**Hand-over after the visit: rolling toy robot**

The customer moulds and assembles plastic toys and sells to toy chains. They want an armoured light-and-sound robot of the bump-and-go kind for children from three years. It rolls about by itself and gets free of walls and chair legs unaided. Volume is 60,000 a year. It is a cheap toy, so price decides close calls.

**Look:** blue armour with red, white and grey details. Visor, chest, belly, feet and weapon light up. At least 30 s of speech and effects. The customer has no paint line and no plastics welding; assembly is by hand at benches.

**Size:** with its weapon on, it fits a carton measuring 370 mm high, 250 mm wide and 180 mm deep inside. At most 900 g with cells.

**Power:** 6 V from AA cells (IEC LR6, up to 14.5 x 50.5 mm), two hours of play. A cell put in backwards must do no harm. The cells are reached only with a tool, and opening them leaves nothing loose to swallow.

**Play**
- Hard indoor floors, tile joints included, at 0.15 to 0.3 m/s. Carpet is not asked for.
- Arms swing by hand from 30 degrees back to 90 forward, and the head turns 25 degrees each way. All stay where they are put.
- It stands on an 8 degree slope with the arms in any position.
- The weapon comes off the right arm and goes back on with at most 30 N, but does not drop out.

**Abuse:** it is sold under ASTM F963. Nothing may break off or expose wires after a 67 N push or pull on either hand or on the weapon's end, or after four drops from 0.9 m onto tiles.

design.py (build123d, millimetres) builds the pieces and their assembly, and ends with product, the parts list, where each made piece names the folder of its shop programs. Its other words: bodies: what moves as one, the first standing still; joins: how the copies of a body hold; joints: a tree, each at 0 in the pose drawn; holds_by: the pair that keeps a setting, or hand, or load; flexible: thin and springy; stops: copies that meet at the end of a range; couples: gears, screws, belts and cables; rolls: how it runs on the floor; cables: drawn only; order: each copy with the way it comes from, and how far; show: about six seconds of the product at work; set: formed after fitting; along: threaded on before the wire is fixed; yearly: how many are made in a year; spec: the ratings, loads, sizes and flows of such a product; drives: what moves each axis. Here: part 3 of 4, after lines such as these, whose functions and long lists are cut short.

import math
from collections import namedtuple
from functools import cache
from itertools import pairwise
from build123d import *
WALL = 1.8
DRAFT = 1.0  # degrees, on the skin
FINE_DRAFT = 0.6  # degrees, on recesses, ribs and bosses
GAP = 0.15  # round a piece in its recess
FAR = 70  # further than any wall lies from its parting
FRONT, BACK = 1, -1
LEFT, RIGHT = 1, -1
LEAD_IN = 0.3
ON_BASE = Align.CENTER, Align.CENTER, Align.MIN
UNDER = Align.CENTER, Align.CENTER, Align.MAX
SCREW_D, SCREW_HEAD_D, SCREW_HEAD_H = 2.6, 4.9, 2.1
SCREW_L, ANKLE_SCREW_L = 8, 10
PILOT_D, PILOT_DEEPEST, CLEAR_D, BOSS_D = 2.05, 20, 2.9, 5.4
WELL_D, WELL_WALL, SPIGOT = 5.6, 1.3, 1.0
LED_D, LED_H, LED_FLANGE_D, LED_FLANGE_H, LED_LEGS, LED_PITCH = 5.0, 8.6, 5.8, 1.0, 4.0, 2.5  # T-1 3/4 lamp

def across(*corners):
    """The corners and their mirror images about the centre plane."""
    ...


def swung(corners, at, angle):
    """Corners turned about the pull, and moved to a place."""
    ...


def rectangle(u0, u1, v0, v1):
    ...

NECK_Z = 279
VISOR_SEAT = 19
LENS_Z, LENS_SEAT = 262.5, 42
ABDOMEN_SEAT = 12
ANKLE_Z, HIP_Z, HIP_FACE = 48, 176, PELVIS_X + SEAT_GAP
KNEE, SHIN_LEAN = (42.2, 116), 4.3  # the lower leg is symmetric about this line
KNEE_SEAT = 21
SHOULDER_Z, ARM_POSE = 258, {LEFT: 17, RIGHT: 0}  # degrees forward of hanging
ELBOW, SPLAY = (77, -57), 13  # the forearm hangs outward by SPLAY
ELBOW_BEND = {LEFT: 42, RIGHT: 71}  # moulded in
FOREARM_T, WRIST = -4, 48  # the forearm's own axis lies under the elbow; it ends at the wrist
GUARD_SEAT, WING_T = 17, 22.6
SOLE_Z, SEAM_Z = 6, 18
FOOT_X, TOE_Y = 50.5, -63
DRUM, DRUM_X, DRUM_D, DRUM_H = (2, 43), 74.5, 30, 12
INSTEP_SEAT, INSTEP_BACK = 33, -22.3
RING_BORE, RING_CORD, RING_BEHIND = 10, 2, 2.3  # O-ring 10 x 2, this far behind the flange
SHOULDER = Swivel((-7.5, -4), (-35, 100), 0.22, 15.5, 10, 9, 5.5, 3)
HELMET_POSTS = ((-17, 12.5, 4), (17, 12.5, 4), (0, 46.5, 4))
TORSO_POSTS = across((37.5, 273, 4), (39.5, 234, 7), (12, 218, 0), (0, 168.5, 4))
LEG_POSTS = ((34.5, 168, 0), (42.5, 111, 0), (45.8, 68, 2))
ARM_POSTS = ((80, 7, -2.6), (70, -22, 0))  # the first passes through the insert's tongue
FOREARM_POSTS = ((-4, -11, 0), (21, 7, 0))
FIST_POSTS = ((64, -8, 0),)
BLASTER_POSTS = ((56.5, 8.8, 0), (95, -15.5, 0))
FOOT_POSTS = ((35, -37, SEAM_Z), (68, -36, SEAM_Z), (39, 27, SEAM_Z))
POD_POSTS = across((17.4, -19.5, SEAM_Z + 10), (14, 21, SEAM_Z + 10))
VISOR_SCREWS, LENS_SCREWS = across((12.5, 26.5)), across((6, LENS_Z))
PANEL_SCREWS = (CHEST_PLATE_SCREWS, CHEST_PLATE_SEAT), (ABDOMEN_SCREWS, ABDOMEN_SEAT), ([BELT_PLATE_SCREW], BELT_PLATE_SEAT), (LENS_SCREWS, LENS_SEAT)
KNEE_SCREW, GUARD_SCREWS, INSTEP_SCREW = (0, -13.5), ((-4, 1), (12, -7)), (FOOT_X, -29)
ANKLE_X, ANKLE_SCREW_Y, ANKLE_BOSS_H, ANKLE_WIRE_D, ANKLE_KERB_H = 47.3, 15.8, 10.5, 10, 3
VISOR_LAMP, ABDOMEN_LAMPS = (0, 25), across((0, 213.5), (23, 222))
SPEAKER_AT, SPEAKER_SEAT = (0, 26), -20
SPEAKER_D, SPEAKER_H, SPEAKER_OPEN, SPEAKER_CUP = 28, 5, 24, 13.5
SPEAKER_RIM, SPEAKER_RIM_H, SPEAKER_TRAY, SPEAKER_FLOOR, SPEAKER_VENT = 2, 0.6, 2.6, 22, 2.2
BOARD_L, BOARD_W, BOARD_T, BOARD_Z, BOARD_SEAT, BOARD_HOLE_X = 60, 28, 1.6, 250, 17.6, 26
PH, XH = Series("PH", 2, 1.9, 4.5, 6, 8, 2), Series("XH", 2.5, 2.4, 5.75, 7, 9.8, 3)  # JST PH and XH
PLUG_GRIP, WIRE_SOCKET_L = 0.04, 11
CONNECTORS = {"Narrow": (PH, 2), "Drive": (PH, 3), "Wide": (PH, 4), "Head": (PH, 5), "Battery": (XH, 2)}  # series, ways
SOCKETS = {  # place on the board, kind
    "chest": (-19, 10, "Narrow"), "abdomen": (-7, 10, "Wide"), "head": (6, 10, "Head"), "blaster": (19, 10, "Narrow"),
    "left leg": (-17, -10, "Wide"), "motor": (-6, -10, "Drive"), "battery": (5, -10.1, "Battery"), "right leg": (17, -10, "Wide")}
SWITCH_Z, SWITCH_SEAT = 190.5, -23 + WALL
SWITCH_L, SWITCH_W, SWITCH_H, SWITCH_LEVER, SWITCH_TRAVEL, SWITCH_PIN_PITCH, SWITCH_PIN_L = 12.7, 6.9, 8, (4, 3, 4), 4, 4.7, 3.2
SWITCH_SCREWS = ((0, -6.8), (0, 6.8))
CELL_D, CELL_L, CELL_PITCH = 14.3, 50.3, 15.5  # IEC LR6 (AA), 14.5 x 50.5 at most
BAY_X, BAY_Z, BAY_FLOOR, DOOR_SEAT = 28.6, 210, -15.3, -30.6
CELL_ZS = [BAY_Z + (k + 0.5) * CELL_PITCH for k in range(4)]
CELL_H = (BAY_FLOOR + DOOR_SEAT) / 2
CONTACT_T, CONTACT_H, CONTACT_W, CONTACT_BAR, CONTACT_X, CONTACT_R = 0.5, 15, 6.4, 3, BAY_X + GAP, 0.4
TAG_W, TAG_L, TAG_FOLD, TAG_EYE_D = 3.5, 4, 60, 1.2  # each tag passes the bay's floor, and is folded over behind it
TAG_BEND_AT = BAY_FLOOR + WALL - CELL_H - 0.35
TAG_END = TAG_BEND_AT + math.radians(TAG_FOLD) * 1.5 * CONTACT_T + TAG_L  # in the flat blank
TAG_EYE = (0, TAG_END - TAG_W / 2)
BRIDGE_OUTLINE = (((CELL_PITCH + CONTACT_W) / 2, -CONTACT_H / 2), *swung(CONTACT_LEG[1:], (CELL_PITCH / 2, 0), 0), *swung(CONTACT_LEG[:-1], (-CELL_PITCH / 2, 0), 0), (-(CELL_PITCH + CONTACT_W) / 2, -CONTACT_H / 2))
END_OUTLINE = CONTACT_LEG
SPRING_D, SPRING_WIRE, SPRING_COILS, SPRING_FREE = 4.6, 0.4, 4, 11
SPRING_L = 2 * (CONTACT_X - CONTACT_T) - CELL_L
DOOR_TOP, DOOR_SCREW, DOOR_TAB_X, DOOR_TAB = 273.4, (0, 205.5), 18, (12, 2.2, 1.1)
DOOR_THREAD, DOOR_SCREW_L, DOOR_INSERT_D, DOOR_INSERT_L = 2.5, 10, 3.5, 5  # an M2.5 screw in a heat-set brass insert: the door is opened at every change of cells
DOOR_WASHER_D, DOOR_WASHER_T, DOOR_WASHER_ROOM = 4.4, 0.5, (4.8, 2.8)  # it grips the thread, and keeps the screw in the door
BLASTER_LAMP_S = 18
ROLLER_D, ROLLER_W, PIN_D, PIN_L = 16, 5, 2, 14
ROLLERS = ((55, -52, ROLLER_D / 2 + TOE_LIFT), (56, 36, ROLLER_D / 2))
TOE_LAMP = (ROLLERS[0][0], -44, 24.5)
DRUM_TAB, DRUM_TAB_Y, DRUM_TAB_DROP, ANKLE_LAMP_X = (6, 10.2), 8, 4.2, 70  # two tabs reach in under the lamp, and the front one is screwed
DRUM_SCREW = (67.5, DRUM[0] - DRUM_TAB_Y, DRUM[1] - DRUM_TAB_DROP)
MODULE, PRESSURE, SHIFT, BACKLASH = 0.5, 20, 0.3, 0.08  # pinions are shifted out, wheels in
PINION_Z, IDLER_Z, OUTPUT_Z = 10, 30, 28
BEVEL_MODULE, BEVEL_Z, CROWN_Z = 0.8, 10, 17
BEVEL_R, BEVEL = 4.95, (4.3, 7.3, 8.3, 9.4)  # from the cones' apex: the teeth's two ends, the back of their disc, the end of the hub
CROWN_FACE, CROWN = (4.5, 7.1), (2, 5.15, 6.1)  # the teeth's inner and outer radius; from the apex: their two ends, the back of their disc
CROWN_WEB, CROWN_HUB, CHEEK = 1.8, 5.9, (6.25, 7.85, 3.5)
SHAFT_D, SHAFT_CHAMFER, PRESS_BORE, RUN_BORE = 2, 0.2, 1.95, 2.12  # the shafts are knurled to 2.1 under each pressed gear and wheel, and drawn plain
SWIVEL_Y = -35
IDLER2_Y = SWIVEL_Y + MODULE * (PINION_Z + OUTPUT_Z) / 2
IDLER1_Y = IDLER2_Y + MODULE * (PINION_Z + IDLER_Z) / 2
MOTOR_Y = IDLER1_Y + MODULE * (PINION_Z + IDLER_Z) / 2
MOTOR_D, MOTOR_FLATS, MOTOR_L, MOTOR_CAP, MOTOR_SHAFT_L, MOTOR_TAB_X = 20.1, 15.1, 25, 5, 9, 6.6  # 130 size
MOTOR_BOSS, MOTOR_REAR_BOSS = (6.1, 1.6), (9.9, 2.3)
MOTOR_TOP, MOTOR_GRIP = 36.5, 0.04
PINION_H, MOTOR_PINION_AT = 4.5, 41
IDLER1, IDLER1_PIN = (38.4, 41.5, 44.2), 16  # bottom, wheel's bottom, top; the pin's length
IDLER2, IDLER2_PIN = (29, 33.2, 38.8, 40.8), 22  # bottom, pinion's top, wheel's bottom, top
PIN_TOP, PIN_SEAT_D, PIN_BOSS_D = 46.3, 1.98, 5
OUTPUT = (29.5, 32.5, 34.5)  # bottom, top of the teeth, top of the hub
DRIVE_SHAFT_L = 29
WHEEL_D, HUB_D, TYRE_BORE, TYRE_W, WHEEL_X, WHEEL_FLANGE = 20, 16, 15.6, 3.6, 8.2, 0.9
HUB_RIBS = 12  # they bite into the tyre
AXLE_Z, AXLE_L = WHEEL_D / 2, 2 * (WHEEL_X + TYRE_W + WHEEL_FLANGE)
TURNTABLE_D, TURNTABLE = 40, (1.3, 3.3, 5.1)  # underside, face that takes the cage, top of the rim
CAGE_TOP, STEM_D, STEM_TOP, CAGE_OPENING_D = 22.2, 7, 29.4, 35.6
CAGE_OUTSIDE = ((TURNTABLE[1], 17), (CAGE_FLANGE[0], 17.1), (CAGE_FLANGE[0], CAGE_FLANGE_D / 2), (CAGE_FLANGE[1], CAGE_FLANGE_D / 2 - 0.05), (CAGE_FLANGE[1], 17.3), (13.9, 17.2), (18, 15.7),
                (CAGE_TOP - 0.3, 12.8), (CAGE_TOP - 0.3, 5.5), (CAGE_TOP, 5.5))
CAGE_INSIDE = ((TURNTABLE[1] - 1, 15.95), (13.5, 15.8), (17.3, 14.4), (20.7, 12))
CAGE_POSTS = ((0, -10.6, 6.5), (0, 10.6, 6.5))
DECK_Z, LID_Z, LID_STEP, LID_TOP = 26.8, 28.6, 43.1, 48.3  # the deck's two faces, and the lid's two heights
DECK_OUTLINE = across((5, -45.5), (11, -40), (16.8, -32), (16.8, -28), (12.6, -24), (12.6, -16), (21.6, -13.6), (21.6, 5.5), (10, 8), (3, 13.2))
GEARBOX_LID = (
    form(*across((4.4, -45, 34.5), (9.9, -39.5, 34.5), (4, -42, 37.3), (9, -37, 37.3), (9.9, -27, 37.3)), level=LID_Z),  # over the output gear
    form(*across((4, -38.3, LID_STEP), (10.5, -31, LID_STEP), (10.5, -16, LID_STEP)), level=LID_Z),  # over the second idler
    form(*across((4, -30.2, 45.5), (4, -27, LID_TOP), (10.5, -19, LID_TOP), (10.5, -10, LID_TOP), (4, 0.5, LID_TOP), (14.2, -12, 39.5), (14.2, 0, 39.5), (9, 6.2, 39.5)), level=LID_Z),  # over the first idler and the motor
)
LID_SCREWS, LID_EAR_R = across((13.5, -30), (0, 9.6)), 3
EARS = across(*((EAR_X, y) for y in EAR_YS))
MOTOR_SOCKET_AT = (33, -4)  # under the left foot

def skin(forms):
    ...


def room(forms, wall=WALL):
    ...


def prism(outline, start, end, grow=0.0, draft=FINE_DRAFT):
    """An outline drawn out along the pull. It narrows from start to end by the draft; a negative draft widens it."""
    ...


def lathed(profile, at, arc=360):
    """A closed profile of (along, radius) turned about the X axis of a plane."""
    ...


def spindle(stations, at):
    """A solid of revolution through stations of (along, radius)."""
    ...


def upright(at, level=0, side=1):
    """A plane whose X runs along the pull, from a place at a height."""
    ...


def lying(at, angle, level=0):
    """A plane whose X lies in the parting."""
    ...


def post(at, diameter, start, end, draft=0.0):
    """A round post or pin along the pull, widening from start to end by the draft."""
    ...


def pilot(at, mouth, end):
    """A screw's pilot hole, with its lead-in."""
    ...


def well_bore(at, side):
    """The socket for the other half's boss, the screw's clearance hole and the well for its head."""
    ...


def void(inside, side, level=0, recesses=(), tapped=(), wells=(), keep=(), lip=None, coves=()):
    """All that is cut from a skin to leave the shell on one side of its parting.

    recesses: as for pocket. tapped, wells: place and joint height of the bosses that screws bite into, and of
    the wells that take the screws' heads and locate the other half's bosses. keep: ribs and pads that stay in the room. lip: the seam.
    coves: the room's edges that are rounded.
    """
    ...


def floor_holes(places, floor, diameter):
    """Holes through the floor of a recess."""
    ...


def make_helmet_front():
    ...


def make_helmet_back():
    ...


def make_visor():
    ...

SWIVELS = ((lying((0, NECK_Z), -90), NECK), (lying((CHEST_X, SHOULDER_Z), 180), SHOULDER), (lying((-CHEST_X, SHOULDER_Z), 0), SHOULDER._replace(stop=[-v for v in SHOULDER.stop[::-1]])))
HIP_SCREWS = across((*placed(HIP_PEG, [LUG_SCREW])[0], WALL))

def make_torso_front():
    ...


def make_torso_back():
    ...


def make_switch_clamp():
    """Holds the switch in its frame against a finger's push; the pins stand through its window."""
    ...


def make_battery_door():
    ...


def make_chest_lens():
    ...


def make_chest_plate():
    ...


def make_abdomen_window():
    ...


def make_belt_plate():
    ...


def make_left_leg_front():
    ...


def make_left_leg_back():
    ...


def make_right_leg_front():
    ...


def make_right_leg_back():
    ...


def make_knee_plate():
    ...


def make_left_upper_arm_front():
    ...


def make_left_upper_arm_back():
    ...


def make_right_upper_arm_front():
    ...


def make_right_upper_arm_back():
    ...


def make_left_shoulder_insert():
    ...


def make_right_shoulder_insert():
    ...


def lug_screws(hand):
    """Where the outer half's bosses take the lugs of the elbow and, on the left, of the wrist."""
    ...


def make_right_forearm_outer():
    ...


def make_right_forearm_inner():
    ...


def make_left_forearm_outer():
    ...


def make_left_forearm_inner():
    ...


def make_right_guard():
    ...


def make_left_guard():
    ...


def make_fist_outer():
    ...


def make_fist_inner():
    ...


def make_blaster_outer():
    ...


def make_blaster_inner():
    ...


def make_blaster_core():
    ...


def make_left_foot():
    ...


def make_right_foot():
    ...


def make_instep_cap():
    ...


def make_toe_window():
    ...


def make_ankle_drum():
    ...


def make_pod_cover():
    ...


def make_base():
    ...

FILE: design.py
def make_roller():
    r, half, bore = ROLLER_D / 2, ROLLER_W / 2, RUN_BORE / 2 + 0.04
    with BuildPart() as roller:
        with BuildSketch(upright((0, 0))):
            with BuildLine():
                Polyline((half - 0.4, r - 0.9), (half - 0.4, r - 2.2), (0.9, r - 2.3), (0.9, 2.7), (half, 2.6), (half, bore), (-half, bore), (-half, 2.6), (-0.9, 2.7), (-0.9, r - 2.3), (0.4 - half, r - 2.2), (0.4 - half, r - 0.9))
                ThreePointArc((0.4 - half, r - 0.9), (0, r), (half - 0.4, r - 0.9))
            make_face()
        revolve(axis=Axis.Z)
    return roller.part


# ================================================================ drive
def half_tooth(teeth, shift, radius):
    """Half the angle that an involute tooth fills at a radius."""
    angle = math.radians(PRESSURE)
    there = math.acos(min(1, MODULE * teeth / 2 * math.cos(angle) / radius))
    return (math.pi / 2 + 2 * shift * math.tan(angle) - BACKLASH / 2 / MODULE) / teeth + math.tan(angle) - angle - math.tan(there) + there


def tooth_outline(flank, teeth, phase):
    """All teeth of a gear, from four (radius, half angle) of one flank: root, foot, middle and tip. At phase 0 a tooth points along X."""
    rising, falling = ([(r * math.cos(a), way * r * math.sin(a)) for r, a in flank] for way in (-1, 1))
    with BuildLine(mode=Mode.PRIVATE) as tooth:
        for points in (rising, falling):
            Line(points[0], points[1])
            ThreePointArc(points[1:])
        Line(rising[-1], falling[-1])
        Line(falling[0], swung(rising[:1], (0, 0), 360 / teeth)[0])
    return Face(Wire([Rot(0, 0, 360 * (k + phase) / teeth) * edge for k in range(teeth) for edge in tooth.edges()]))


def toothed(teeth, start, end, phase=0.0):
    """A spur gear between two heights."""
    shift = SHIFT if teeth == PINION_Z else -SHIFT
    root, tip = (MODULE * (teeth / 2 + shift + k) for k in (-1.25, 1))
    foot = max(root, MODULE * teeth / 2 * math.cos(math.radians(PRESSURE)))
    with BuildPart() as gear:
        with BuildSketch(Plane.XY.offset(start)):
            add(tooth_outline([(r, half_tooth(teeth, shift, max(r, foot))) for r in (root, foot, 0.6 * foot + 0.4 * tip, tip)], teeth, phase))
        extrude(amount=end - start)
    return gear.part


def gear_bore(diameter, start, end):
    r = diameter / 2
    return spindle([(start - 0.1, r + 0.2), (start + 0.15, r), (end - 0.15, r), (end + 0.1, r + 0.2)], upright((0, 0)))


def make_pinion():
    with BuildPart() as pinion:
        add(toothed(PINION_Z, 0, PINION_H))
        add(gear_bore(PRESS_BORE, 0, PINION_H), mode=Mode.SUBTRACT)
    return pinion.part


def make_first_idler():
    bottom, wheel, top = IDLER1
    with BuildPart() as idler:
        add([toothed(PINION_Z, bottom, wheel), toothed(IDLER_Z, wheel, top, 0.5)])
        add(gear_bore(RUN_BORE, bottom, top), mode=Mode.SUBTRACT)
    return idler.part


def make_second_idler():
    bottom, hub, wheel, top = IDLER2
    with BuildPart() as idler:
        add([toothed(PINION_Z, bottom, hub), post((0, 0), 6.4, hub, wheel, FINE_DRAFT), toothed(IDLER_Z, wheel, top, 0.5)])
        add(gear_bore(RUN_BORE, bottom, top), mode=Mode.SUBTRACT)
    return idler.part


def make_output_gear():
    bottom, hub, top = OUTPUT
    with BuildPart() as gear:
        add([toothed(OUTPUT_Z, bottom, hub, 0.5), post((0, 0), 4.8, hub, top)])
        add(gear_bore(PRESS_BORE, bottom, top), mode=Mode.SUBTRACT)
    return gear.part


def bevel_teeth(teeth, mate, start, end, phase=0.0):
    """Straight bevel teeth between two heights over their cone's apex. Each flank is a spherical involute."""
    shift, pressure = SHIFT if teeth < mate else -SHIFT, math.radians(PRESSURE)
    pitch, distance = math.atan(teeth / mate), math.hypot(teeth, mate) / 2
    base = math.asin(math.sin(pitch) * math.cos(pressure))
    root, tip = (pitch + math.atan((shift + k) / distance) for k in (-1.25, 1))

    def involute(cone):
        roll = math.acos(min(1, math.cos(cone) / math.cos(base)))
        return roll / math.sin(base) - math.atan(math.tan(roll) / math.sin(base))

    half = (math.pi / 2 + 2 * shift * math.tan(pressure) - BACKLASH / BEVEL_MODULE) / teeth + involute(pitch)
    foot = max(base, root + 0.01)
    flank = [(math.tan(cone), half - involute(cone)) for cone in (root, foot, 0.6 * foot + 0.4 * tip, tip)]
    with BuildPart() as gear:
        for height in (start, end):
            with BuildSketch(Plane.XY.offset(height)):
                add(tooth_outline([(height * r, a) for r, a in flank], teeth, phase))
        loft(ruled=True)
    return gear.part


def make_bevel_pinion():
    """Its teeth run out into a disc. The hub behind that takes their thrust to the cage."""
    small, large, back, hub = BEVEL
    with BuildPart() as pinion:
        add(bevel_teeth(BEVEL_Z, CROWN_Z, small, large))
        add(post((0, 0), 2 * BEVEL_R, 0, hub), mode=Mode.INTERSECT)
        add([post((0, 0), 2 * BEVEL_R, large, back), post((0, 0), 5, back, hub)])
        add(gear_bore(PRESS_BORE, small, hub), mode=Mode.SUBTRACT)
    return pinion.part


def make_crown_wheel():
    """The bevel wheel on the axle. Its back and the end of its hub run between the cage's cheeks."""
    (inner, outer), (small, large, back) = CROWN_FACE, CROWN
    with BuildPart() as crown:
        add(bevel_teeth(CROWN_Z, BEVEL_Z, small, large, 0.5))
        add(post((0, 0), 2 * outer, 0, back), mode=Mode.INTERSECT)
        add(post((0, 0), 2 * outer, large, back))
        add(post((0, 0), 2 * inner, back - CROWN_WEB, 0, FINE_DRAFT), mode=Mode.SUBTRACT)
        add(post((0, 0), 4.3, -CROWN_HUB, large, FINE_DRAFT))
        add(gear_bore(PRESS_BORE, -CROWN_HUB, back), mode=Mode.SUBTRACT)
    return crown.part

def steel_pin(length):
    with BuildPart() as pin:
        Cylinder(SHAFT_D / 2, length, align=ON_BASE)
        chamfer(pin.edges().filter_by(GeomType.CIRCLE), SHAFT_CHAMFER)
    return pin.part


def make_drive_shaft():
    return steel_pin(DRIVE_SHAFT_L)


def make_axle():
    return steel_pin(AXLE_L)


def make_wheel():
    r, outer = HUB_D / 2, TYRE_W + WHEEL_FLANGE
    with BuildPart() as wheel:
        add(spindle([(0, r - LEAD_IN), (LEAD_IN, r), (TYRE_W, r), (TYRE_W, r + 0.7), (outer, r + 0.7)], upright((0, 0))))
        add([prism(swung(rectangle(r - 0.5, r + 0.3, -0.5, 0.5), (0, 0), 360 * k / HUB_RIBS), TYRE_W, 2 * LEAD_IN) for k in range(HUB_RIBS)])
        add([lathed([(-1, 2.5), (-1, r - 1.5), (outer - 1.6, r - 1.6), (outer - 1.6, 2.6)], upright((0, 0))), gear_bore(PRESS_BORE, 0, outer)], mode=Mode.SUBTRACT)
    return wheel.part


def make_tyre():
    with BuildPart() as tyre:
        Cylinder(WHEEL_D / 2, TYRE_W, align=ON_BASE)
        fillet(tyre.edges().filter_by(GeomType.CIRCLE), 0.6)
        Hole(TYRE_BORE / 2)
    return tyre.part


def axle_ribs(start, end):
    inner, outer, half = CHEEK
    return [prism(rectangle(x, x + outer - inner, -half, half), start, end, draft=-FINE_DRAFT) for x in (inner, -outer)]


def make_cage():
    centre = upright((0, 0))
    thrust = AXLE_Z + BEVEL[3] + 0.1
    bearing = post((0, 0), 5.4, thrust, CAGE_TOP, FINE_DRAFT)
    with BuildPart() as cheeks:
        add(axle_ribs(AXLE_Z - RUN_BORE / 2, CAGE_TOP))
        add([spindle([(-AXLE_L, RUN_BORE / 2), (AXLE_L, RUN_BORE / 2)], lying((0, 0), 0, AXLE_Z)), prism(rectangle(-AXLE_L, AXLE_L, -RUN_BORE / 2, RUN_BORE / 2), AXLE_Z - 2, AXLE_Z, draft=0)], mode=Mode.SUBTRACT)
    with BuildPart() as cage:
        add(spindle([*CAGE_OUTSIDE, (CAGE_TOP, STEM_D / 2), (STEM_TOP - LEAD_IN, STEM_D / 2 - 0.06), (STEM_TOP, STEM_D / 2 - LEAD_IN)], centre))
        add([*void(spindle(CAGE_INSIDE, centre), FRONT, TURNTABLE[1], tapped=CAGE_POSTS, keep=[bearing, *cheeks.solids()]), gear_bore(RUN_BORE, thrust, STEM_TOP)], mode=Mode.SUBTRACT)
    return cage.part


def make_turntable():
    bottom, face, top = TURNTABLE
    r, chord = TURNTABLE_D / 2, math.sqrt((WHEEL_D / 2) ** 2 - (AXLE_Z - face) ** 2) + 0.6
    with BuildPart() as turntable:
        add(spindle([(bottom, r - 1), (bottom + 0.8, r - 0.1), (top, r), (top, r - 1.2), (face, CAGE_OUTSIDE[0][1] + GAP), (face, 1)], upright((0, 0))))
        add(prism(rectangle(-CHEEK[0] - 0.8, -CROWN[0], 0.3 - CHEEK[2], CHEEK[2] - 0.3), face + 0.1, AXLE_Z - CROWN_FACE[1] - 0.35), mode=Mode.SUBTRACT)  # room for the crown wheel
        add([*axle_ribs(AXLE_Z - RUN_BORE / 2, bottom + 1), *(post(p, WELL_D + 2 * WELL_WALL, p[2] + SPIGOT, bottom + 1, FINE_DRAFT) for p in CAGE_POSTS)])
        add([well_bore(p, BACK) for p in CAGE_POSTS], mode=Mode.SUBTRACT)
        with BuildSketch():
            with GridLocations(2 * WHEEL_X + TYRE_W + WHEEL_FLANGE + 0.2, 1, 2, 1):
                RectangleRounded(TYRE_W + WHEEL_FLANGE + 0.6, 2 * chord, 0.5)
        extrude(amount=face + 0.1, mode=Mode.SUBTRACT)
    return turntable.part


def motor_can(grow, start, end):
    """The motor's outline with a gap all round, widening from start to end."""
    flats = rectangle(-MOTOR_D, MOTOR_D, MOTOR_Y - MOTOR_FLATS / 2, MOTOR_Y + MOTOR_FLATS / 2)
    with BuildPart() as can:
        add(post((0, MOTOR_Y), MOTOR_D + 2 * grow, start, end, FINE_DRAFT))
        add(prism(flats, start, end, grow, -FINE_DRAFT), mode=Mode.INTERSECT)
    return can.part


def pin_seat(y, diameter, mouth, end):
    """A blind hole with a lead-in, for an idler's pin."""
    r = diameter / 2
    return spindle([(-0.1, r + LEAD_IN + 0.1), (LEAD_IN, r), (abs(end - mouth), r)], upright((0, y), mouth, math.copysign(1, end - mouth)))


def make_gearbox_deck():
    """Carries the whole train: the sleeve for the cage's stem, both idlers' pins, and the socket that takes the motor from below and centres its boss."""
    boss_d, boss_h = MOTOR_BOSS
    journal, socket = STEM_D / 2 + 0.07, BOSS_D / 2 + 0.1
    flat = MOTOR_FLATS / 2 - MOTOR_GRIP
    with BuildPart() as deck:
        add(prism(DECK_OUTLINE, DECK_Z, LID_Z, draft=DRAFT))
        add(motor_can(WALL, MOTOR_TOP + boss_h, DECK_Z + 0.5))
        add([post((0, SWIVEL_Y), STEM_D + 2 * WALL, CAGE_TOP, LID_Z - 0.5, FINE_DRAFT), post((0, IDLER1_Y), PIN_BOSS_D, IDLER1[0] - 0.1, DECK_Z + 0.5, FINE_DRAFT),
             post((0, IDLER2_Y), PIN_BOSS_D, PIN_TOP - IDLER2_PIN - 1.3, LID_Z - 0.5, FINE_DRAFT), post((0, IDLER2_Y), 3.8, IDLER2[0] - 0.1, DECK_Z + 0.5)])
        add([*(post(p, BOSS_D, CAGE_TOP + 0.2, LID_Z - 0.5, FINE_DRAFT) for p in LID_SCREWS), *(post(p, BOSS_D + 2.2, DECK_Z - SPIGOT, LID_Z - 0.5) for p in EARS)])
        add(motor_can(0.2, MOTOR_TOP, DECK_Z - 1), mode=Mode.SUBTRACT)
        for way in (1, -1):  # crush ribs on the motor's flats
            with BuildSketch(Plane.YZ):
                Polygon(*((MOTOR_Y + way * y, z) for y, z in ((flat + 0.8, DECK_Z + 0.5), (flat + 0.8, MOTOR_TOP + 0.5), (flat, MOTOR_TOP + 0.5), (flat, MOTOR_TOP - 4), (flat + 0.4, DECK_Z + 0.5))[::way]), align=None)
            extrude(amount=0.8, both=True)
        add([spindle([(CAGE_TOP - 0.1, journal + LEAD_IN + 0.1), (CAGE_TOP + LEAD_IN, journal), (LID_Z + 0.1, journal)], upright((0, SWIVEL_Y))),
             spindle([(-0.1, boss_d / 2 + 0.45), (LEAD_IN, boss_d / 2 + 0.05), (boss_h + 0.1, boss_d / 2 + 0.05)], upright((0, MOTOR_Y), MOTOR_TOP)),
             pin_seat(IDLER1_Y, PIN_SEAT_D, IDLER1[0] - 0.1, PIN_TOP - IDLER1_PIN), pin_seat(IDLER2_Y, PIN_SEAT_D, IDLER2[0] - 0.1, PIN_TOP - IDLER2_PIN)], mode=Mode.SUBTRACT)
        add([pilot(p, LID_Z, CAGE_TOP) for p in LID_SCREWS], mode=Mode.SUBTRACT)
        add([spindle([(-SPIGOT - 0.1, socket + LEAD_IN), (LEAD_IN - SPIGOT, socket), (0, socket), (0, CLEAR_D / 2), (WALL + 0.1, CLEAR_D / 2)], upright(p, DECK_Z)) for p in EARS], mode=Mode.SUBTRACT)
    return deck.part


def make_gearbox_lid():
    """Located by both idlers' pins, which it steadies; it is the drive shaft's upper bearing."""
    thrusts = (IDLER1_Y, IDLER1[-1] + 0.3, PIN_BOSS_D), (IDLER2_Y, IDLER2[-1] + 0.3, 3.8)  # the second boss passes the first idler's teeth
    bosses = [post((0, y), diameter, z, FAR, FINE_DRAFT) for y, z, diameter in thrusts]
    with BuildPart() as lid:
        add(skin(GEARBOX_LID), clean=False)
        with BuildSketch(Plane.XY.offset(LID_Z)):  # ears
            for x, y in LID_SCREWS:
                SlotCenterPoint((0.8 * x, y) if x else (x, y - LID_EAR_R), (x, y), 2 * LID_EAR_R)
        extrude(amount=WALL)
        add([*void(room(GEARBOX_LID), FRONT, LID_Z, keep=bosses), *floor_holes(LID_SCREWS, LID_Z + WALL, CLEAR_D)], mode=Mode.SUBTRACT)
        add([*(pin_seat(y, SHAFT_D + 0.05, z, PIN_TOP + 0.2) for y, z, _ in thrusts), pin_seat(SWIVEL_Y, RUN_BORE, LID_STEP - WALL, LID_STEP + 1)], mode=Mode.SUBTRACT)
    return lid.part


# ================================================================ electrics
def contact_blank(outline, eyes=()):
    with BuildPart() as contact:
        with BuildSketch() as blank:
            Polygon(*outline, align=None)
            fillet(blank.vertices(), CONTACT_R)
            for eye in eyes:  # the lead is hooked through and soldered
                with Locations(eye):
                    Circle(TAG_EYE_D / 2, mode=Mode.SUBTRACT)
        extrude(amount=CONTACT_T)
    return contact.part


TAG_AXIS = Axis((0, TAG_BEND_AT, 2 * CONTACT_T), (1, 0, 0))
TAG_FOLDED = Pos(TAG_AXIS.position) * Rot(TAG_FOLD, 0, 0) * Pos(0, TAG_L - TAG_END, -2 * CONTACT_T)  # takes a tag from the blank to where it is folded


def contact_plate(blank):
    """The blank with its tags folded over."""
    tags = split(blank, Plane.XZ.offset(TAG_L - TAG_END), Keep.BOTTOM)
    with BuildPart() as contact:
        add(blank)
        split(bisect_by=Plane.XZ.offset(-TAG_BEND_AT), keep=Keep.TOP)
        revolve(contact.faces().group_by(Axis.Y)[-1], TAG_AXIS, TAG_FOLD)
        add([TAG_FOLDED * tag for tag in tags.solids()])
    return contact.part


def make_bridge_contact():
    return contact_plate(contact_blank(BRIDGE_OUTLINE))


def make_end_contact():
    return contact_plate(contact_blank(END_OUTLINE, [TAG_EYE]))


def make_cell_spring():
    with BuildPart() as spring:
        Cylinder(SPRING_D / 2, SPRING_L, align=ON_BASE)
        Hole(SPRING_D / 2 - SPRING_WIRE)
    return spring.part


def make_board():
    with BuildPart() as board:
        with BuildSketch():
            Rectangle(BOARD_L, BOARD_W)
            with GridLocations(2 * BOARD_HOLE_X, 1, 2, 1):
                Circle(CLEAR_D / 2, mode=Mode.SUBTRACT)
        extrude(amount=BOARD_T)
    return board.part


# ================================================================ bought parts
@cache
def make_screw(length):
    r = SCREW_HEAD_D / 2
    with BuildPart() as screw:
        add(spindle([(-length, 0.25), (2.1 - length, SCREW_D / 2), (0, SCREW_D / 2), (0, r), (1.2, r), (SCREW_HEAD_H, r - 0.8)], upright((0, 0))))
        with BuildSketch(Plane.XY.offset(SCREW_HEAD_H)):  # cross recess
            Rectangle(2.6, 0.6)
            Rectangle(0.6, 2.6)
        extrude(amount=-1.2, mode=Mode.SUBTRACT)
    return screw.part


def make_door_screw():
    r = DOOR_THREAD / 2
    with BuildPart() as screw:
        add(spindle([(-DOOR_SCREW_L, r - 0.3), (0.3 - DOOR_SCREW_L, r), (0, r), (0, 2 * r), (0.9, 2 * r), (SCREW_HEAD_H, 1.45)], upright((0, 0))))
        with BuildSketch(Plane.XY.offset(SCREW_HEAD_H)):  # cross recess
            Rectangle(2.6, 0.6)
            Rectangle(0.6, 2.6)
        extrude(amount=-1.2, mode=Mode.SUBTRACT)
    return screw.part


def make_door_insert():
    with BuildPart() as insert:
        Cylinder(DOOR_INSERT_D / 2, DOOR_INSERT_L, align=UNDER)
        Hole(DOOR_THREAD / 2)
    return insert.part


def make_dowel(length):
    return steel_pin(length)


@cache
def make_lamp():
    with BuildPart() as lamp:
        Cylinder(LED_D / 2, LED_H, align=ON_BASE)
        fillet(lamp.edges().sort_by(Axis.Z)[-1], LED_D / 2 - 0.1)
        Cylinder(LED_FLANGE_D / 2, LED_FLANGE_H, align=ON_BASE)
        with GridLocations(LED_PITCH, 1, 2, 1):
            Box(0.5, 0.5, LED_LEGS, align=UNDER)
    return lamp.part


def make_friction_ring():
    with BuildPart() as ring:
        Torus((RING_BORE + RING_CORD) / 2, RING_CORD / 2)
    return ring.part


def make_door_washer():
    with BuildPart() as washer:
        Cylinder(DOOR_WASHER_D / 2, DOOR_WASHER_T, align=ON_BASE)
        Hole(DOOR_THREAD / 2)  # without the lip that lies in the thread
    return washer.part


def make_cell():
    r = CELL_D / 2
    with BuildPart() as cell:
        add(spindle([(0, r - 0.4), (0.5, r), (CELL_L - 1.7, r), (CELL_L - 1.2, r - 0.4), (CELL_L - 1.2, 2.55), (CELL_L, 2.55)], upright((0, 0))))
    return cell.part


def make_motor():
    boss, boss_h = MOTOR_BOSS
    with BuildPart() as motor:
        for shrink, top, length in ((0, 0, MOTOR_L - MOTOR_CAP), (1, MOTOR_CAP - MOTOR_L, MOTOR_CAP)):  # can and end cap
            with BuildSketch(Plane.XY.offset(top)):
                Circle((MOTOR_D - shrink) / 2)
                Rectangle(MOTOR_D + 1, MOTOR_FLATS - shrink, mode=Mode.INTERSECT)
            extrude(amount=-length)
        fillet(motor.faces().sort_by(Axis.Z)[-1].edges(), 0.9)
        Cylinder(boss / 2, boss_h, align=ON_BASE)
        Cylinder(SHAFT_D / 2 + 0.02, 2 * boss_h + 2, mode=Mode.SUBTRACT)
        with Locations((0, 0, -MOTOR_L)):
            Cylinder(MOTOR_REAR_BOSS[0] / 2, MOTOR_REAR_BOSS[1], align=UNDER)
            with GridLocations(2 * MOTOR_TAB_X, 1, 2, 1):
                Box(0.4, 2, 3, align=UNDER)
    return motor.part


def make_motor_shaft():
    with BuildPart() as shaft:
        with Locations((0, 0, MOTOR_SHAFT_L)):
            Cylinder(SHAFT_D / 2, MOTOR_SHAFT_L + 2.5, align=UNDER)
        chamfer(shaft.edges().sort_by(Axis.Z)[-1], 0.2)
    return shaft.part


def make_speaker_basket():
    a, b, g = SPEAKER_D / 2 - SPEAKER_RIM - 0.8, SPEAKER_FLOOR / 2, -SPEAKER_RIM_H
    with BuildPart() as basket:
        with BuildSketch(Plane.XZ):  # 0.5 mm sheet, pressed to a tray with a flat rim
            with BuildLine():
                Polyline((0, -SPEAKER_TRAY), (b, -SPEAKER_TRAY), (a, g), (SPEAKER_D / 2, g), (SPEAKER_D / 2, g - 0.5), (a + 0.5, g - 0.5), (b + 0.4, -SPEAKER_TRAY - 0.5), (0, -SPEAKER_TRAY - 0.5), close=True)
            make_face()
        revolve(axis=Axis.Z)
        with PolarLocations((SPEAKER_CUP + SPEAKER_FLOOR) / 4, 6):
            Cylinder(SPEAKER_VENT / 2, 100, mode=Mode.SUBTRACT)
        with Locations((0, 0, -SPEAKER_H)):
            Cylinder(SPEAKER_CUP / 2, SPEAKER_H - SPEAKER_TRAY, align=(Align.CENTER, Align.CENTER, Align.MIN))  # the magnet in its cup
        fillet(basket.edges().group_by(Axis.Z)[0], 0.5)
    return basket.part


def make_speaker_cone():
    a, g, c = SPEAKER_D / 2 - SPEAKER_RIM, -SPEAKER_RIM_H, SPEAKER_CUP * 0.36
    roll, low = 0.07 * SPEAKER_D, -SPEAKER_TRAY + 0.6
    with BuildPart() as cone:
        with BuildSketch(Plane.XZ):  # rim, roll, cone and dome: one curve drawn twice, 0.25 mm apart
            with BuildLine():
                for up in (0, 0.25):
                    Line((a - 0.02, g + up), (a - 0.8, g + up))
                    ThreePointArc((a - 0.8, g + up), (a - 0.8 - roll / 2, g + up + 0.1 * roll), (a - 0.8 - roll, g + up))
                    Line((a - 0.8 - roll, g + up), (c, low + up))
                    ThreePointArc((c, low + up), (c / 2, low + up + 0.19 * c), (0, low + up + 0.25 * c))
                Line((a - 0.02, g), (a - 0.02, g + 0.25))
                Line((0, low + 0.25 * c), (0, low + 0.25 * c + 0.25))
            make_face()
        revolve(axis=Axis.Z)
    return cone.part


def make_speaker_gasket():
    with BuildPart() as gasket:
        Cylinder(SPEAKER_D / 2, SPEAKER_RIM_H, align=(Align.CENTER, Align.CENTER, Align.MAX))
        Cylinder(SPEAKER_D / 2 - SPEAKER_RIM, SPEAKER_RIM_H, align=(Align.CENTER, Align.CENTER, Align.MAX), mode=Mode.SUBTRACT)
    return gasket.part


def make_speaker_terminals():
    wide = (SPEAKER_FLOOR - SPEAKER_CUP) / 2 - 0.6
    with BuildPart() as terminals:
        with Locations((0, -(SPEAKER_FLOOR + SPEAKER_CUP) / 4, -SPEAKER_TRAY - 0.5)):
            Box(SPEAKER_CUP * 0.38, wide, 0.6, align=(Align.CENTER, Align.CENTER, Align.MAX))
        with Locations((-SPEAKER_CUP * 0.1, -(SPEAKER_FLOOR + SPEAKER_CUP) / 4, -SPEAKER_TRAY - 1.1), (SPEAKER_CUP * 0.1, -(SPEAKER_FLOOR + SPEAKER_CUP) / 4, -SPEAKER_TRAY - 1.1)):
            Cylinder(min(wide, SPEAKER_CUP * 0.2) * 0.4, 0.2, align=(Align.CENTER, Align.CENTER, Align.MAX))  # solder
    return terminals.part


def make_switch():
    with BuildPart() as switch:
        Box(SWITCH_L - 0.4, SWITCH_W - 0.4, SWITCH_H, align=ON_BASE)  # base
        with Locations((0, 0, SWITCH_H)):
            Box(SWITCH_L, SWITCH_W, SWITCH_H - 0.8, align=UNDER)  # steel frame folded round it
            Box(SWITCH_LEVER[0] + SWITCH_TRAVEL + 0.2, SWITCH_LEVER[1] + 0.2, 2, mode=Mode.SUBTRACT)
        with GridLocations(SWITCH_PIN_PITCH, 1, 3, 1):
            Box(1.2, 0.4, SWITCH_PIN_L, align=UNDER)
    return switch.part


def make_switch_lever():
    with BuildPart() as lever:  # at the end of its travel where the toy is on
        with Locations((-SWITCH_TRAVEL / 2, 0, SWITCH_H - 0.95)):
            Box(*SWITCH_LEVER[:2], SWITCH_LEVER[2] + 0.95, align=ON_BASE)
    return lever.part


def socket_length(series, ways):
    return series.pitch * ways + series.ends


def plug_body(series, ways, grip=0.0):
    with BuildPart() as body:
        with BuildSketch(Plane.XY.offset(1.2)):
            Rectangle(socket_length(series, ways) - 1 + grip, series.width - 1)
            with Locations((0, series.width / 2 - 0.5)):  # key
                Rectangle(series.pitch * ways - 2.6, 1)
        extrude(amount=series.plugged - 1.2)
    return body.part


def make_socket(series, ways, height=None):
    """One that is crimped to leads reaches further back than one on the board."""
    with BuildPart() as socket:
        with Locations((0, 0, series.height)):
            Box(socket_length(series, ways), series.width, height or series.height, align=UNDER)
        add(plug_body(series, ways), mode=Mode.SUBTRACT)
    return socket.part


def make_plug(series, ways):
    with BuildPart() as plug:
        add(plug_body(series, ways, PLUG_GRIP))
        with Locations((0, 0, series.plugged)):  # grip
            Box(socket_length(series, ways) - 0.1, series.width, 0.8, align=UNDER)
    return plug.part


# ================================================================ where everything stands
FACING = Plane.XZ.location
HEAD = Pos(0, 0, NECK_Z) * FACING
ALONG_X = Rot(0, 90, 0)
TURNED_OVER = Rot(0, 180, 0)
SWIVEL = Pos(0, SWIVEL_Y, 0)
BOARD = FACING * Pos(0, BOARD_Z, BOARD_SEAT) * TURNED_OVER
SWITCH = FACING * Pos(0, SWITCH_Z, SWITCH_SEAT + SWITCH_H) * TURNED_OVER
SPEAKER = HEAD * Pos(*SPEAKER_AT, SPEAKER_SEAT) * TURNED_OVER
MOTOR_SOCKET = Pos(MOTOR_SOCKET_AT[0] + WIRE_SOCKET_L - PH.height, MOTOR_SOCKET_AT[1], SOLE_Z + WALL + PH.width / 2) * Plane.YZ.location
HANDS = LEFT, RIGHT


def arm(hand):
    return Pos(0, 0, SHOULDER_Z) * Rot(-ARM_POSE[hand], 0, 0)


def forearm(hand):
    """Outward is +Z on both sides; the left pieces are mirrored, so that their wrist lies toward -X."""
    elbow = Pos(hand * ELBOW[0], 0, ELBOW[1]) * Rot(0, -hand * SPLAY, 0)
    return arm(hand) * elbow * Plane((0, 0, 0), x_dir=(0, hand, 0), z_dir=(hand, 0, 0)).location * Rot(0, 0, hand * (90 - ELBOW_BEND[hand]))


def knee(hand):
    return FACING * Pos(hand * KNEE[0], KNEE[1]) * Rot(0, 0, hand * SHIN_LEAN)


def screws(frame, places, joint=None, flip=1, length=SCREW_L):
    """Screws that come through one wall from behind a joint, and bite toward +Z of the frame."""
    return [frame * Pos(flip * p[0], p[1], (p[2] if joint is None else joint) - WALL) * TURNED_OVER * make_screw(length) for p in places]


def lamp_behind(frame, at, floor):
    return frame * Pos(*at, floor - WALL - LED_FLANGE_H)


def socket_place(name):
    return BOARD * Pos(*SOCKETS[name][:2], BOARD_T)


def contact_place(end, z):
    """Against the bay's end wall, tag toward the front."""
    return Plane((end * CONTACT_X, -CELL_H, z), x_dir=(0, 0, -end), z_dir=(-end, 0, 0)).location


def cell_place(k):
    """The cells lie head to tail; the lowest has its plus on the right."""
    minus = LEFT if k % 2 == 0 else RIGHT
    return contact_place(minus, CELL_ZS[k]) * Pos(0, 0, CONTACT_T)


LAMPS = {
    "visor": lamp_behind(HEAD, VISOR_LAMP, VISOR_SEAT),
    "chest": lamp_behind(FACING, (0, LENS_Z), LENS_SEAT),
    **{f"abdomen {k}": lamp_behind(FACING, at, ABDOMEN_SEAT) for k, at in enumerate(ABDOMEN_LAMPS)},
    "blaster": forearm(RIGHT) * Pos(BLASTER_LAMP_S - LED_FLANGE_H - 0.05, FOREARM_T, 0) * ALONG_X,
    **{f"toe {hand}": Pos(hand * TOE_LAMP[0], *TOE_LAMP[1:]) * Rot(90, 0, 0) for hand in HANDS},
    **{f"ankle {hand}": Pos(hand * (ANKLE_LAMP_X - LED_FLANGE_H - 0.05), *DRUM) * Rot(0, hand * 90, 0) * Rot(0, 0, 90) for hand in HANDS},
}
SOCKET_PLACES = {kind: [socket_place(name) for name, (_, _, its) in SOCKETS.items() if its == kind] for kind in CONNECTORS}

if __name__ == "__main__":
    knee_plate, instep_cap, toe_window, ankle_drum, roller = make_knee_plate(), make_instep_cap(), make_toe_window(), make_ankle_drum(), make_roller()
    wheel, tyre, bridge_contact, end_contact = make_wheel(), make_tyre(), make_bridge_contact(), make_end_contact()
    assembly = Compound(children=[
        Pos() * make_base(),  # Base-1
        Pos() * make_pod_cover(),  # Pod cover-1
        Pos() * make_left_foot(),  # Left foot-1
        Pos() * make_right_foot(),  # Right foot-1
        *[Pos(x, 0, 0) * instep_cap for x in (0, -2 * FOOT_X)],  # Instep cap
        *[Pos(hand * FOOT_X, 0, 0) * toe_window for hand in HANDS],  # Toe window
        *[Plane((hand * DRUM_X, *DRUM), x_dir=(0, 0, -1), z_dir=(hand, 0, 0)).location * ankle_drum for hand in HANDS],  # Ankle drum
        *screws(Pos(), across(DRUM_SCREW)),  # Drum screw
        *[Pos(*at) * ALONG_X * roller for at in across(*ROLLERS)],  # Roller
        *[Pos(*at) * ALONG_X * Pos(0, 0, -PIN_L / 2) * make_dowel(PIN_L) for at in across(*ROLLERS)],  # Roller pin
        *[LAMPS[f"toe {hand}"] * make_lamp() for hand in HANDS],  # Toe lamp
        *[LAMPS[f"ankle {hand}"] * make_lamp() for hand in HANDS],  # Ankle lamp
        *screws(Pos(), across(*FOOT_POSTS)),  # Foot screw
        *screws(Pos(), POD_POSTS),  # Pod screw
        *screws(Pos(), across(INSTEP_SCREW), INSTEP_SEAT),  # Instep screw
        *screws(Pos(), across((ANKLE_X, -ANKLE_SCREW_Y), (ANKLE_X, ANKLE_SCREW_Y)), ANKLE_Z, length=ANKLE_SCREW_L),  # Ankle screw

        Pos() * make_gearbox_deck(),  # Gearbox deck-1
        Pos() * make_gearbox_lid(),  # Gearbox lid-1
        *[Pos(*at, LID_Z + WALL) * make_screw(SCREW_L) for at in LID_SCREWS],  # Gearbox screw
        *[Pos(*at, LID_Z) * make_screw(SCREW_L) for at in EARS],  # Ear screw
        MOTOR_SOCKET * make_socket(PH, 2, WIRE_SOCKET_L),  # Motor socket-1
        MOTOR_SOCKET * make_plug(PH, 2),  # Motor plug-1
        Pos(0, MOTOR_Y, MOTOR_TOP) * make_motor(),  # Motor-1
        Pos(0, MOTOR_Y, MOTOR_TOP) * make_motor_shaft(),  # Motor shaft-1
        Pos(0, MOTOR_Y, MOTOR_PINION_AT) * Rot(0, 0, -90) * make_pinion(),  # Pinion-1
        Pos(0, IDLER1_Y, 0) * Rot(0, 0, -90) * make_first_idler(),  # First idler-1
        Pos(0, IDLER1_Y, PIN_TOP - IDLER1_PIN) * make_dowel(IDLER1_PIN),  # First idler pin-1
        Pos(0, IDLER2_Y, 0) * Rot(0, 0, -90) * make_second_idler(),  # Second idler-1
        Pos(0, IDLER2_Y, PIN_TOP - IDLER2_PIN) * make_dowel(IDLER2_PIN),  # Second idler pin-1
        SWIVEL * Rot(0, 0, 90) * make_output_gear(),  # Output gear-1
        SWIVEL * Pos(0, 0, AXLE_Z + BEVEL[0]) * make_drive_shaft(),  # Drive shaft-1
        SWIVEL * Pos(0, 0, AXLE_Z) * make_bevel_pinion(),  # Bevel pinion-1
        SWIVEL * make_cage(),  # Cage-1
        SWIVEL * make_turntable(),  # Turntable-1
        *screws(SWIVEL, CAGE_POSTS),  # Cage screw
        SWIVEL * Pos(-AXLE_L / 2, 0, AXLE_Z) * ALONG_X * make_axle(),  # Axle-1
        SWIVEL * Pos(0, 0, AXLE_Z) * Rot(0, -90, 0) * make_crown_wheel(),  # Crown wheel-1
        *[SWIVEL * Pos(hand * WHEEL_X, 0, AXLE_Z) * Rot(0, hand * 90, 0) * wheel for hand in HANDS],  # Wheel
        *[SWIVEL * Pos(hand * WHEEL_X, 0, AXLE_Z) * Rot(0, hand * 90, 0) * tyre for hand in HANDS],  # Tyre

        FACING * make_left_leg_front(),  # Left leg front-1
        FACING * make_left_leg_back(),  # Left leg back-1
        FACING * make_right_leg_front(),  # Right leg front-1
        FACING * make_right_leg_back(),  # Right leg back-1
        *[knee(hand) * knee_plate for hand in HANDS],  # Knee plate
        *[screw for hand in HANDS for screw in screws(knee(hand), [KNEE_SCREW], KNEE_SEAT)],  # Knee screw
        *screws(FACING, across(*LEG_POSTS)),  # Leg screw

        FACING * make_torso_front(),  # Torso front-1
        FACING * make_torso_back(),  # Torso back-1
        FACING * make_chest_lens(),  # Chest lens-1
        FACING * make_chest_plate(),  # Chest plate-1
        FACING * make_abdomen_window(),  # Abdomen window-1
        FACING * make_belt_plate(),  # Belt plate-1
        *screws(FACING, TORSO_POSTS),  # Torso screw
        *[screw for places, seat in PANEL_SCREWS for screw in screws(FACING, places, seat)],  # Panel screw
        *screws(FACING, HIP_SCREWS),  # Hip screw
        LAMPS["chest"] * make_lamp(),  # Chest lamp-1
        *[LAMPS[f"abdomen {k}"] * make_lamp() for k in range(3)],  # Abdomen lamp
        BOARD * make_board(),  # Board-1
        *[BOARD * Pos(x, 0, BOARD_T) * make_screw(SCREW_L) for x in (-BOARD_HOLE_X, BOARD_HOLE_X)],  # Board screw
        *[at * make_socket(*CONNECTORS["Wide"]) for at in SOCKET_PLACES["Wide"]],  # Wide socket
        *[at * make_socket(*CONNECTORS["Narrow"]) for at in SOCKET_PLACES["Narrow"]],  # Narrow socket
        *[at * make_socket(*CONNECTORS["Head"]) for at in SOCKET_PLACES["Head"]],  # Head socket
        *[at * make_socket(*CONNECTORS["Drive"]) for at in SOCKET_PLACES["Drive"]],  # Drive socket
        *[at * make_socket(*CONNECTORS["Battery"]) for at in SOCKET_PLACES["Battery"]],  # Battery socket
        *[at * make_plug(*CONNECTORS["Wide"]) for at in SOCKET_PLACES["Wide"]],  # Wide plug
        *[at * make_plug(*CONNECTORS["Narrow"]) for at in SOCKET_PLACES["Narrow"]],  # Narrow plug
        *[at * make_plug(*CONNECTORS["Head"]) for at in SOCKET_PLACES["Head"]],  # Head plug
        *[at * make_plug(*CONNECTORS["Drive"]) for at in SOCKET_PLACES["Drive"]],  # Drive plug
        *[at * make_plug(*CONNECTORS["Battery"]) for at in SOCKET_PLACES["Battery"]],  # Battery plug
        SWITCH * make_switch(),  # Switch-1
        SWITCH * make_switch_lever(),  # Switch lever-1
        SWITCH * make_switch_clamp(),  # Switch clamp-1
        *screws(SWITCH, SWITCH_SCREWS, 0),  # Switch screw
        *[contact_place(end, (CELL_ZS[k] + CELL_ZS[k + 1]) / 2) * bridge_contact for k, end in enumerate((LEFT, RIGHT, LEFT))],  # Bridge contact
        *[contact_place(RIGHT, z) * end_contact for z in CELL_ZS[::3]],  # End contact
        *[cell_place(k) * make_cell_spring() for k in range(4)],  # Cell spring
        *[cell_place(k) * Pos(0, 0, SPRING_L) * make_cell() for k in range(4)],  # Cell
        FACING * make_battery_door(),  # Battery door-1
        FACING * Pos(*DOOR_SCREW, DOOR_SEAT + 0.4 - WALL) * TURNED_OVER * make_door_screw(),  # Door screw-1
        FACING * Pos(*DOOR_SCREW, DOOR_SEAT + DOOR_WASHER_ROOM[1]) * TURNED_OVER * make_door_insert(),  # Door insert-1
        FACING * Pos(*DOOR_SCREW, DOOR_SEAT) * make_door_washer(),  # Door washer-1

        HEAD * make_helmet_front(),  # Helmet front-1
        HEAD * make_helmet_back(),  # Helmet back-1
        HEAD * make_visor(),  # Visor-1
        *screws(HEAD, VISOR_SCREWS, VISOR_SEAT),  # Visor screw
        LAMPS["visor"] * make_lamp(),  # Visor lamp-1
        SPEAKER * make_speaker_basket(),  # Speaker-1
        SPEAKER * make_speaker_cone(),  # Speaker cone-1
        SPEAKER * make_speaker_gasket(),  # Speaker gasket-1
        SPEAKER * make_speaker_terminals(),  # Speaker terminals-1
        *screws(HEAD, HELMET_POSTS),  # Helmet screw
        *[FACING * at.location * Pos(swivel.ring_at, 0, 0) * ALONG_X * make_friction_ring() for at, swivel in SWIVELS],  # Friction ring

        arm(LEFT) * FACING * make_left_upper_arm_front(),  # Left upper arm front-1
        arm(LEFT) * FACING * make_left_upper_arm_back(),  # Left upper arm back-1
        arm(LEFT) * make_left_shoulder_insert(),  # Left shoulder insert-1
        forearm(LEFT) * make_left_forearm_outer(),  # Left forearm outer-1
        forearm(LEFT) * make_left_forearm_inner(),  # Left forearm inner-1
        forearm(LEFT) * make_left_guard(),  # Left guard-1
        forearm(LEFT) * make_fist_outer(),  # Fist outer-1
        forearm(LEFT) * make_fist_inner(),  # Fist inner-1
        *screws(forearm(LEFT), FIST_POSTS, flip=-1),  # Fist screw
        *screws(forearm(LEFT), lug_screws(LEFT)[1:], flip=-1),  # Wrist screw
        arm(RIGHT) * FACING * make_right_upper_arm_front(),  # Right upper arm front-1
        arm(RIGHT) * FACING * make_right_upper_arm_back(),  # Right upper arm back-1
        arm(RIGHT) * make_right_shoulder_insert(),  # Right shoulder insert-1
        forearm(RIGHT) * make_right_forearm_outer(),  # Right forearm outer-1
        forearm(RIGHT) * make_right_forearm_inner(),  # Right forearm inner-1
        forearm(RIGHT) * make_right_guard(),  # Right guard-1
        LAMPS["blaster"] * make_lamp(),  # Blaster lamp-1
        forearm(RIGHT) * make_blaster_outer(),  # Blaster outer-1
        forearm(RIGHT) * make_blaster_inner(),  # Blaster inner-1
        forearm(RIGHT) * make_blaster_core(),  # Blaster core-1
        *screws(forearm(RIGHT), BLASTER_POSTS),  # Blaster screw
        *[screw for hand in HANDS for screw in screws(arm(hand) * FACING, ARM_POSTS, flip=hand)],  # Upper arm screw
        *[screw for hand in HANDS for screw in screws(forearm(hand), FOREARM_POSTS, flip=-hand)],  # Forearm screw
        *[screw for hand in HANDS for screw in screws(forearm(hand), lug_screws(hand)[:1], flip=-hand)],  # Elbow screw

        *[screw for hand in HANDS for screw in screws(forearm(hand), GUARD_SCREWS, GUARD_SEAT, -hand)],  # Guard screw
    ])

# ================================================================ the product
BLUE, RED, WHITE, GREY, BLACK = "#1c2fb0 plastic", "#e01824 plastic", "#f2f2f2 plastic", "#77787a plastic", "#1a1a1a plastic"
NATURAL = "#ece6d4 plastic"
AQUA, ICE, GREEN, MILKY = (f"{tint} translucent plastic" for tint in ("#35c8f0", "#a6d6ee", "#9cd49a", "#d9e4d8"))  # frosted inside, to spread the light
MOULDED = {  # name: material, finish
    **{f"{part} {half}": ("ABS", BLUE) for part in ("Helmet", "Torso", "Left leg", "Right leg") for half in ("front", "back")},
    **{f"{hand} upper arm {half}": ("PC", BLUE) for hand in ("Left", "Right") for half in ("front", "back")},  # their pegs take a pull on hand or blaster
    **{f"{hand} forearm {half}": ("ABS", BLUE) for hand in ("Left", "Right") for half in ("outer", "inner")},
    "Battery door": ("ABS", BLUE),
    **dict.fromkeys(("Chest plate", "Belt plate", "Left shoulder insert", "Right shoulder insert", "Instep cap", "Blaster outer", "Blaster inner"), ("ABS", RED)),
    **dict.fromkeys(("Knee plate", "Left guard", "Right guard", "Fist outer", "Fist inner"), ("ABS", WHITE)),
    **dict.fromkeys(("Base", "Pod cover", "Left foot", "Right foot"), ("ABS", GREY)),
    **dict.fromkeys(("Gearbox deck", "Gearbox lid", "Turntable", "Switch clamp"), ("ABS", BLACK)),
    **{name: ("PC", tint) for name, tint in (("Visor", AQUA), ("Chest lens", AQUA), ("Abdomen window", ICE), ("Blaster core", ICE), ("Toe window", GREEN), ("Ankle drum", MILKY))},
    **dict.fromkeys(("First idler", "Output gear", "Crown wheel"), ("acetal (POM)", NATURAL)),
    **dict.fromkeys(("Pinion", "Second idler", "Bevel pinion"), ("PA6", NATURAL)),  # nylon runs against acetal
    **dict.fromkeys(("Cage", "Wheel", "Roller"), ("acetal (POM)", BLACK)),
    "Tyre": ("TPE", "black rubber"),
}
BOUGHT_SCREWS = {"Foot": 6, "Pod": 4, "Instep": 2, "Ankle": 4, "Drum": 2, "Gearbox": 3, "Ear": 4, "Cage": 2, "Knee": 2, "Leg": 6, "Hip": 2, "Torso": 7, "Panel": 7, "Board": 2, "Switch": 2,
                 "Helmet": 3, "Visor": 2, "Fist": 1, "Wrist": 1, "Elbow": 2, "Blaster": 2, "Upper arm": 4, "Forearm": 4, "Guard": 4}
MOTOR, SLIDE_SWITCH = "small brushed DC motor 130, 6 V, 12500 rpm, knurled shaft", "slide switch SPDT, 12.7 x 6.9, 4 mm travel, lever 4"
LOUDSPEAKER, SPEAKER_PARTS = "small loudspeaker 28 x 5, 8 ohm, 0.5 W", ["Speaker-1", "Speaker cone-1", "Speaker gasket-1", "Speaker terminals-1"]
UP, DOWN, AHEAD, BEHIND, TO_LEFT, TO_RIGHT = [0, 0, 1], [0, 0, -1], [0, -1, 0], [0, 1, 0], [1, 0, 0], [-1, 0, 0]
SIDE_NAME, NUMBER, OUTWARD = {LEFT: "Left", RIGHT: "Right"}, {LEFT: 1, RIGHT: 2}, {LEFT: TO_LEFT, RIGHT: TO_RIGHT}
ROLLER_NAMES = "left toe", "left heel", "right heel", "right toe"
SPRUNG_PLATES = "Bridge contact-1", "Bridge contact-2", "Bridge contact-3", "End contact-2"
ARM_RANGE = {hand: [end - ARM_POSE[hand] for end in SHOULDER.turn] for hand in HANDS}


def made(name, material, finish):
    return {"folder": name.lower().replace(" ", "_"), "material": material, "finish": finish}


def copies(name, *numbers):
    return [f"{name}-{k}" for k in numbers]


def on_board(part):
    """All sockets of the board, or all their plugs."""
    return [f"{kind} {part}-{k + 1}" for kind, places in SOCKET_PLACES.items() for k in range(len(places))]


def screws_of(name, hand=None):
    """All screws of a name, or the half of them on one side."""
    count = BOUGHT_SCREWS[name]
    first, last = (1, count) if hand is None else (1, count // 2) if hand == LEFT else (count // 2 + 1, count)
    return copies(f"{name} screw", *range(first, last + 1))


def point(frame, *at):
    return [round(v, 3) for v in (frame * Pos(*at)).position]


def way(frame, *along):
    return [round(v, 5) for v in (frame * Pos(*along)).position - frame.position]


def put(what, start=None, travel=40):
    return {"put": [what] if isinstance(what, str) else what, **({"from": start, "travel": travel} if start else {})}


def group(name, *steps):
    return {"group": name, "steps": list(steps)}


def arm_copies(hand):
    side = SIDE_NAME[hand]
    shells = [f"{side} {part}-1" for part in ("upper arm front", "upper arm back", "shoulder insert", "forearm outer", "forearm inner", "guard")]
    grip = ["Fist outer-1", "Fist inner-1", "Fist screw-1", "Wrist screw-1"] if hand == LEFT else ["Blaster outer-1", "Blaster inner-1", "Blaster core-1", "Blaster lamp-1", *screws_of("Blaster")]
    return [*shells, *grip, f"Friction ring-{1 + NUMBER[hand]}", *(screw for name in ("Upper arm", "Elbow", "Forearm", "Guard") for screw in screws_of(name, hand))]


def leg_steps(hand):
    side, k = SIDE_NAME[hand], NUMBER[hand]
    return [
        group(f"{side} leg", put(f"{side} leg front-1"), put(f"Knee plate-{k}", AHEAD), put(f"Knee screw-{k}", BEHIND), put(f"{side} leg back-1", BEHIND), put(screws_of("Leg", hand), BEHIND)),
        group(f"{side} leg on its foot", put(f"{side} foot-1"), put(f"Instep cap-{k}", UP), put(f"Instep screw-{k}", DOWN), put(f"@{side} leg", UP), put(screws_of("Ankle", hand), DOWN),
              put(f"Toe lamp-{k}", DOWN), {"put": [f"Ankle lamp-{k}"], "path": [[-12 * hand, 0, 0], [0, 0, -40]]}, put(f"Ankle drum-{k}", OUTWARD[hand]), put(f"Drum screw-{k}", DOWN)),
    ]


def arm_steps(hand):
    side = SIDE_NAME[hand]
    out, inward, back = way(forearm(hand), 0, 0, 1), way(forearm(hand), 0, 0, -1), way(arm(hand), 0, 1, 0)
    return [
        group(f"{side} upper arm", put(f"{side} upper arm front-1"), put(f"{side} shoulder insert-1", back), put(f"{side} upper arm back-1", back, 60), put(screws_of("Upper arm", hand), back),
              put(f"Friction ring-{1 + NUMBER[hand]}", OUTWARD[-hand], 15)),
        group(f"{side} guarded shell", put(f"{side} forearm outer-1"), put(f"{side} guard-1", out), put(screws_of("Guard", hand), inward),
              *(put(what, inward) for what in (("@fist", "Wrist screw-1") if hand == LEFT else ("Blaster lamp-1",)))),
        group(f"{side} arm", put(f"@{side} upper arm"), put(f"@{side} guarded shell", out, 60), put(screws_of("Elbow", hand), inward), put(f"{side} forearm inner-1", inward, 60), put(screws_of("Forearm", hand), inward)),
    ]


# A point of a wire is (body, place), with a direction where it leaves a terminal or runs along an axis.
def wire(colour, *points):
    places = [Vector(*p[1]) for p in points]
    through = []
    for k, (body, _, *along) in enumerate(points):
        heading = Vector(*along[0]) if along else (places[k + 1] - places[k]).normalized() + (places[k] - places[k - 1]).normalized()
        through.append([body, [round(v, 2) for v in places[k]], [round(v, 3) for v in heading.normalized()]])
    return {"d": WIRE_D, "finish": f"{colour} plastic", "through": through}


def twin(colour, starts, route, ends):
    """A load's two leads, side by side."""
    return [wire(name, start, *((body, Vector(*at) + Vector(*TWIN_SPREAD) * side, *along) for body, at, *along in route), (*end[:2], -Vector(*end[2])))
            for name, side, start, end in zip((colour, "black"), (1, -1), starts, ends)]


def terminals(body, frame, pitch, out, x=0.0):
    """Two terminals side by side on a frame's X; out is their height, and they face that way."""
    return sorted(((body, point(frame, x + side * pitch / 2, 0, out), way(frame, 0, 0, math.copysign(1, out))) for side in (1, -1)), key=lambda end: -sum(end[1]))


def plug_pins(name, aside=0.0):
    """Two neighbouring pins of a plug, so many pitches from its middle."""
    series, _ = CONNECTORS[SOCKETS[name][2]]
    return terminals("frame", socket_place(name), series.pitch, series.plugged, aside * series.pitch)


def lamp_legs(name, body="frame"):
    return terminals(body, LAMPS[name], LED_PITCH, -LED_LEGS)


def fixed(*places):
    return [("frame", at) for at in places]


def through_neck(y):
    return [("frame", (0, y, NECK_Z - 12.5), UP), ("head", (0, y, NECK_Z + 4), UP)]


def down_leg(hand, lane):
    """From the board behind the hip's lug, through its peg, past the leg's bosses and through the foot's deck."""
    way_down = ((8, 2, 233), (4.5, 4, 217), (4.5, 5.5, 190), (4.5, 4.5, 181), (9, 0.5, HIP_Z), (20, 0, HIP_Z - 1), (27, 0, 160), (35, 0, 111), (39, 0, 68), (ANKLE_X, 0, ANKLE_Z + 3), (ANKLE_X + 0.5, 0, ANKLE_Z - 4))
    return fixed(*((hand * x, y + lane, z) for x, y, z in way_down))


def foot_wires(hand):
    """Each lamp has its own two leads."""
    plug = f"{SIDE_NAME[hand].lower()} leg"
    return [*twin("yellow", plug_pins(plug, -1), [*down_leg(hand, 0), *fixed((hand * 54, DRUM[0], DRUM[1] - 2))], lamp_legs(f"ankle {hand}")),
            *twin("green", plug_pins(plug, 1), [*down_leg(hand, -1.9), *fixed((hand * 52, -8, 33), (hand * 55, -22, 25))], lamp_legs(f"toe {hand}"))]
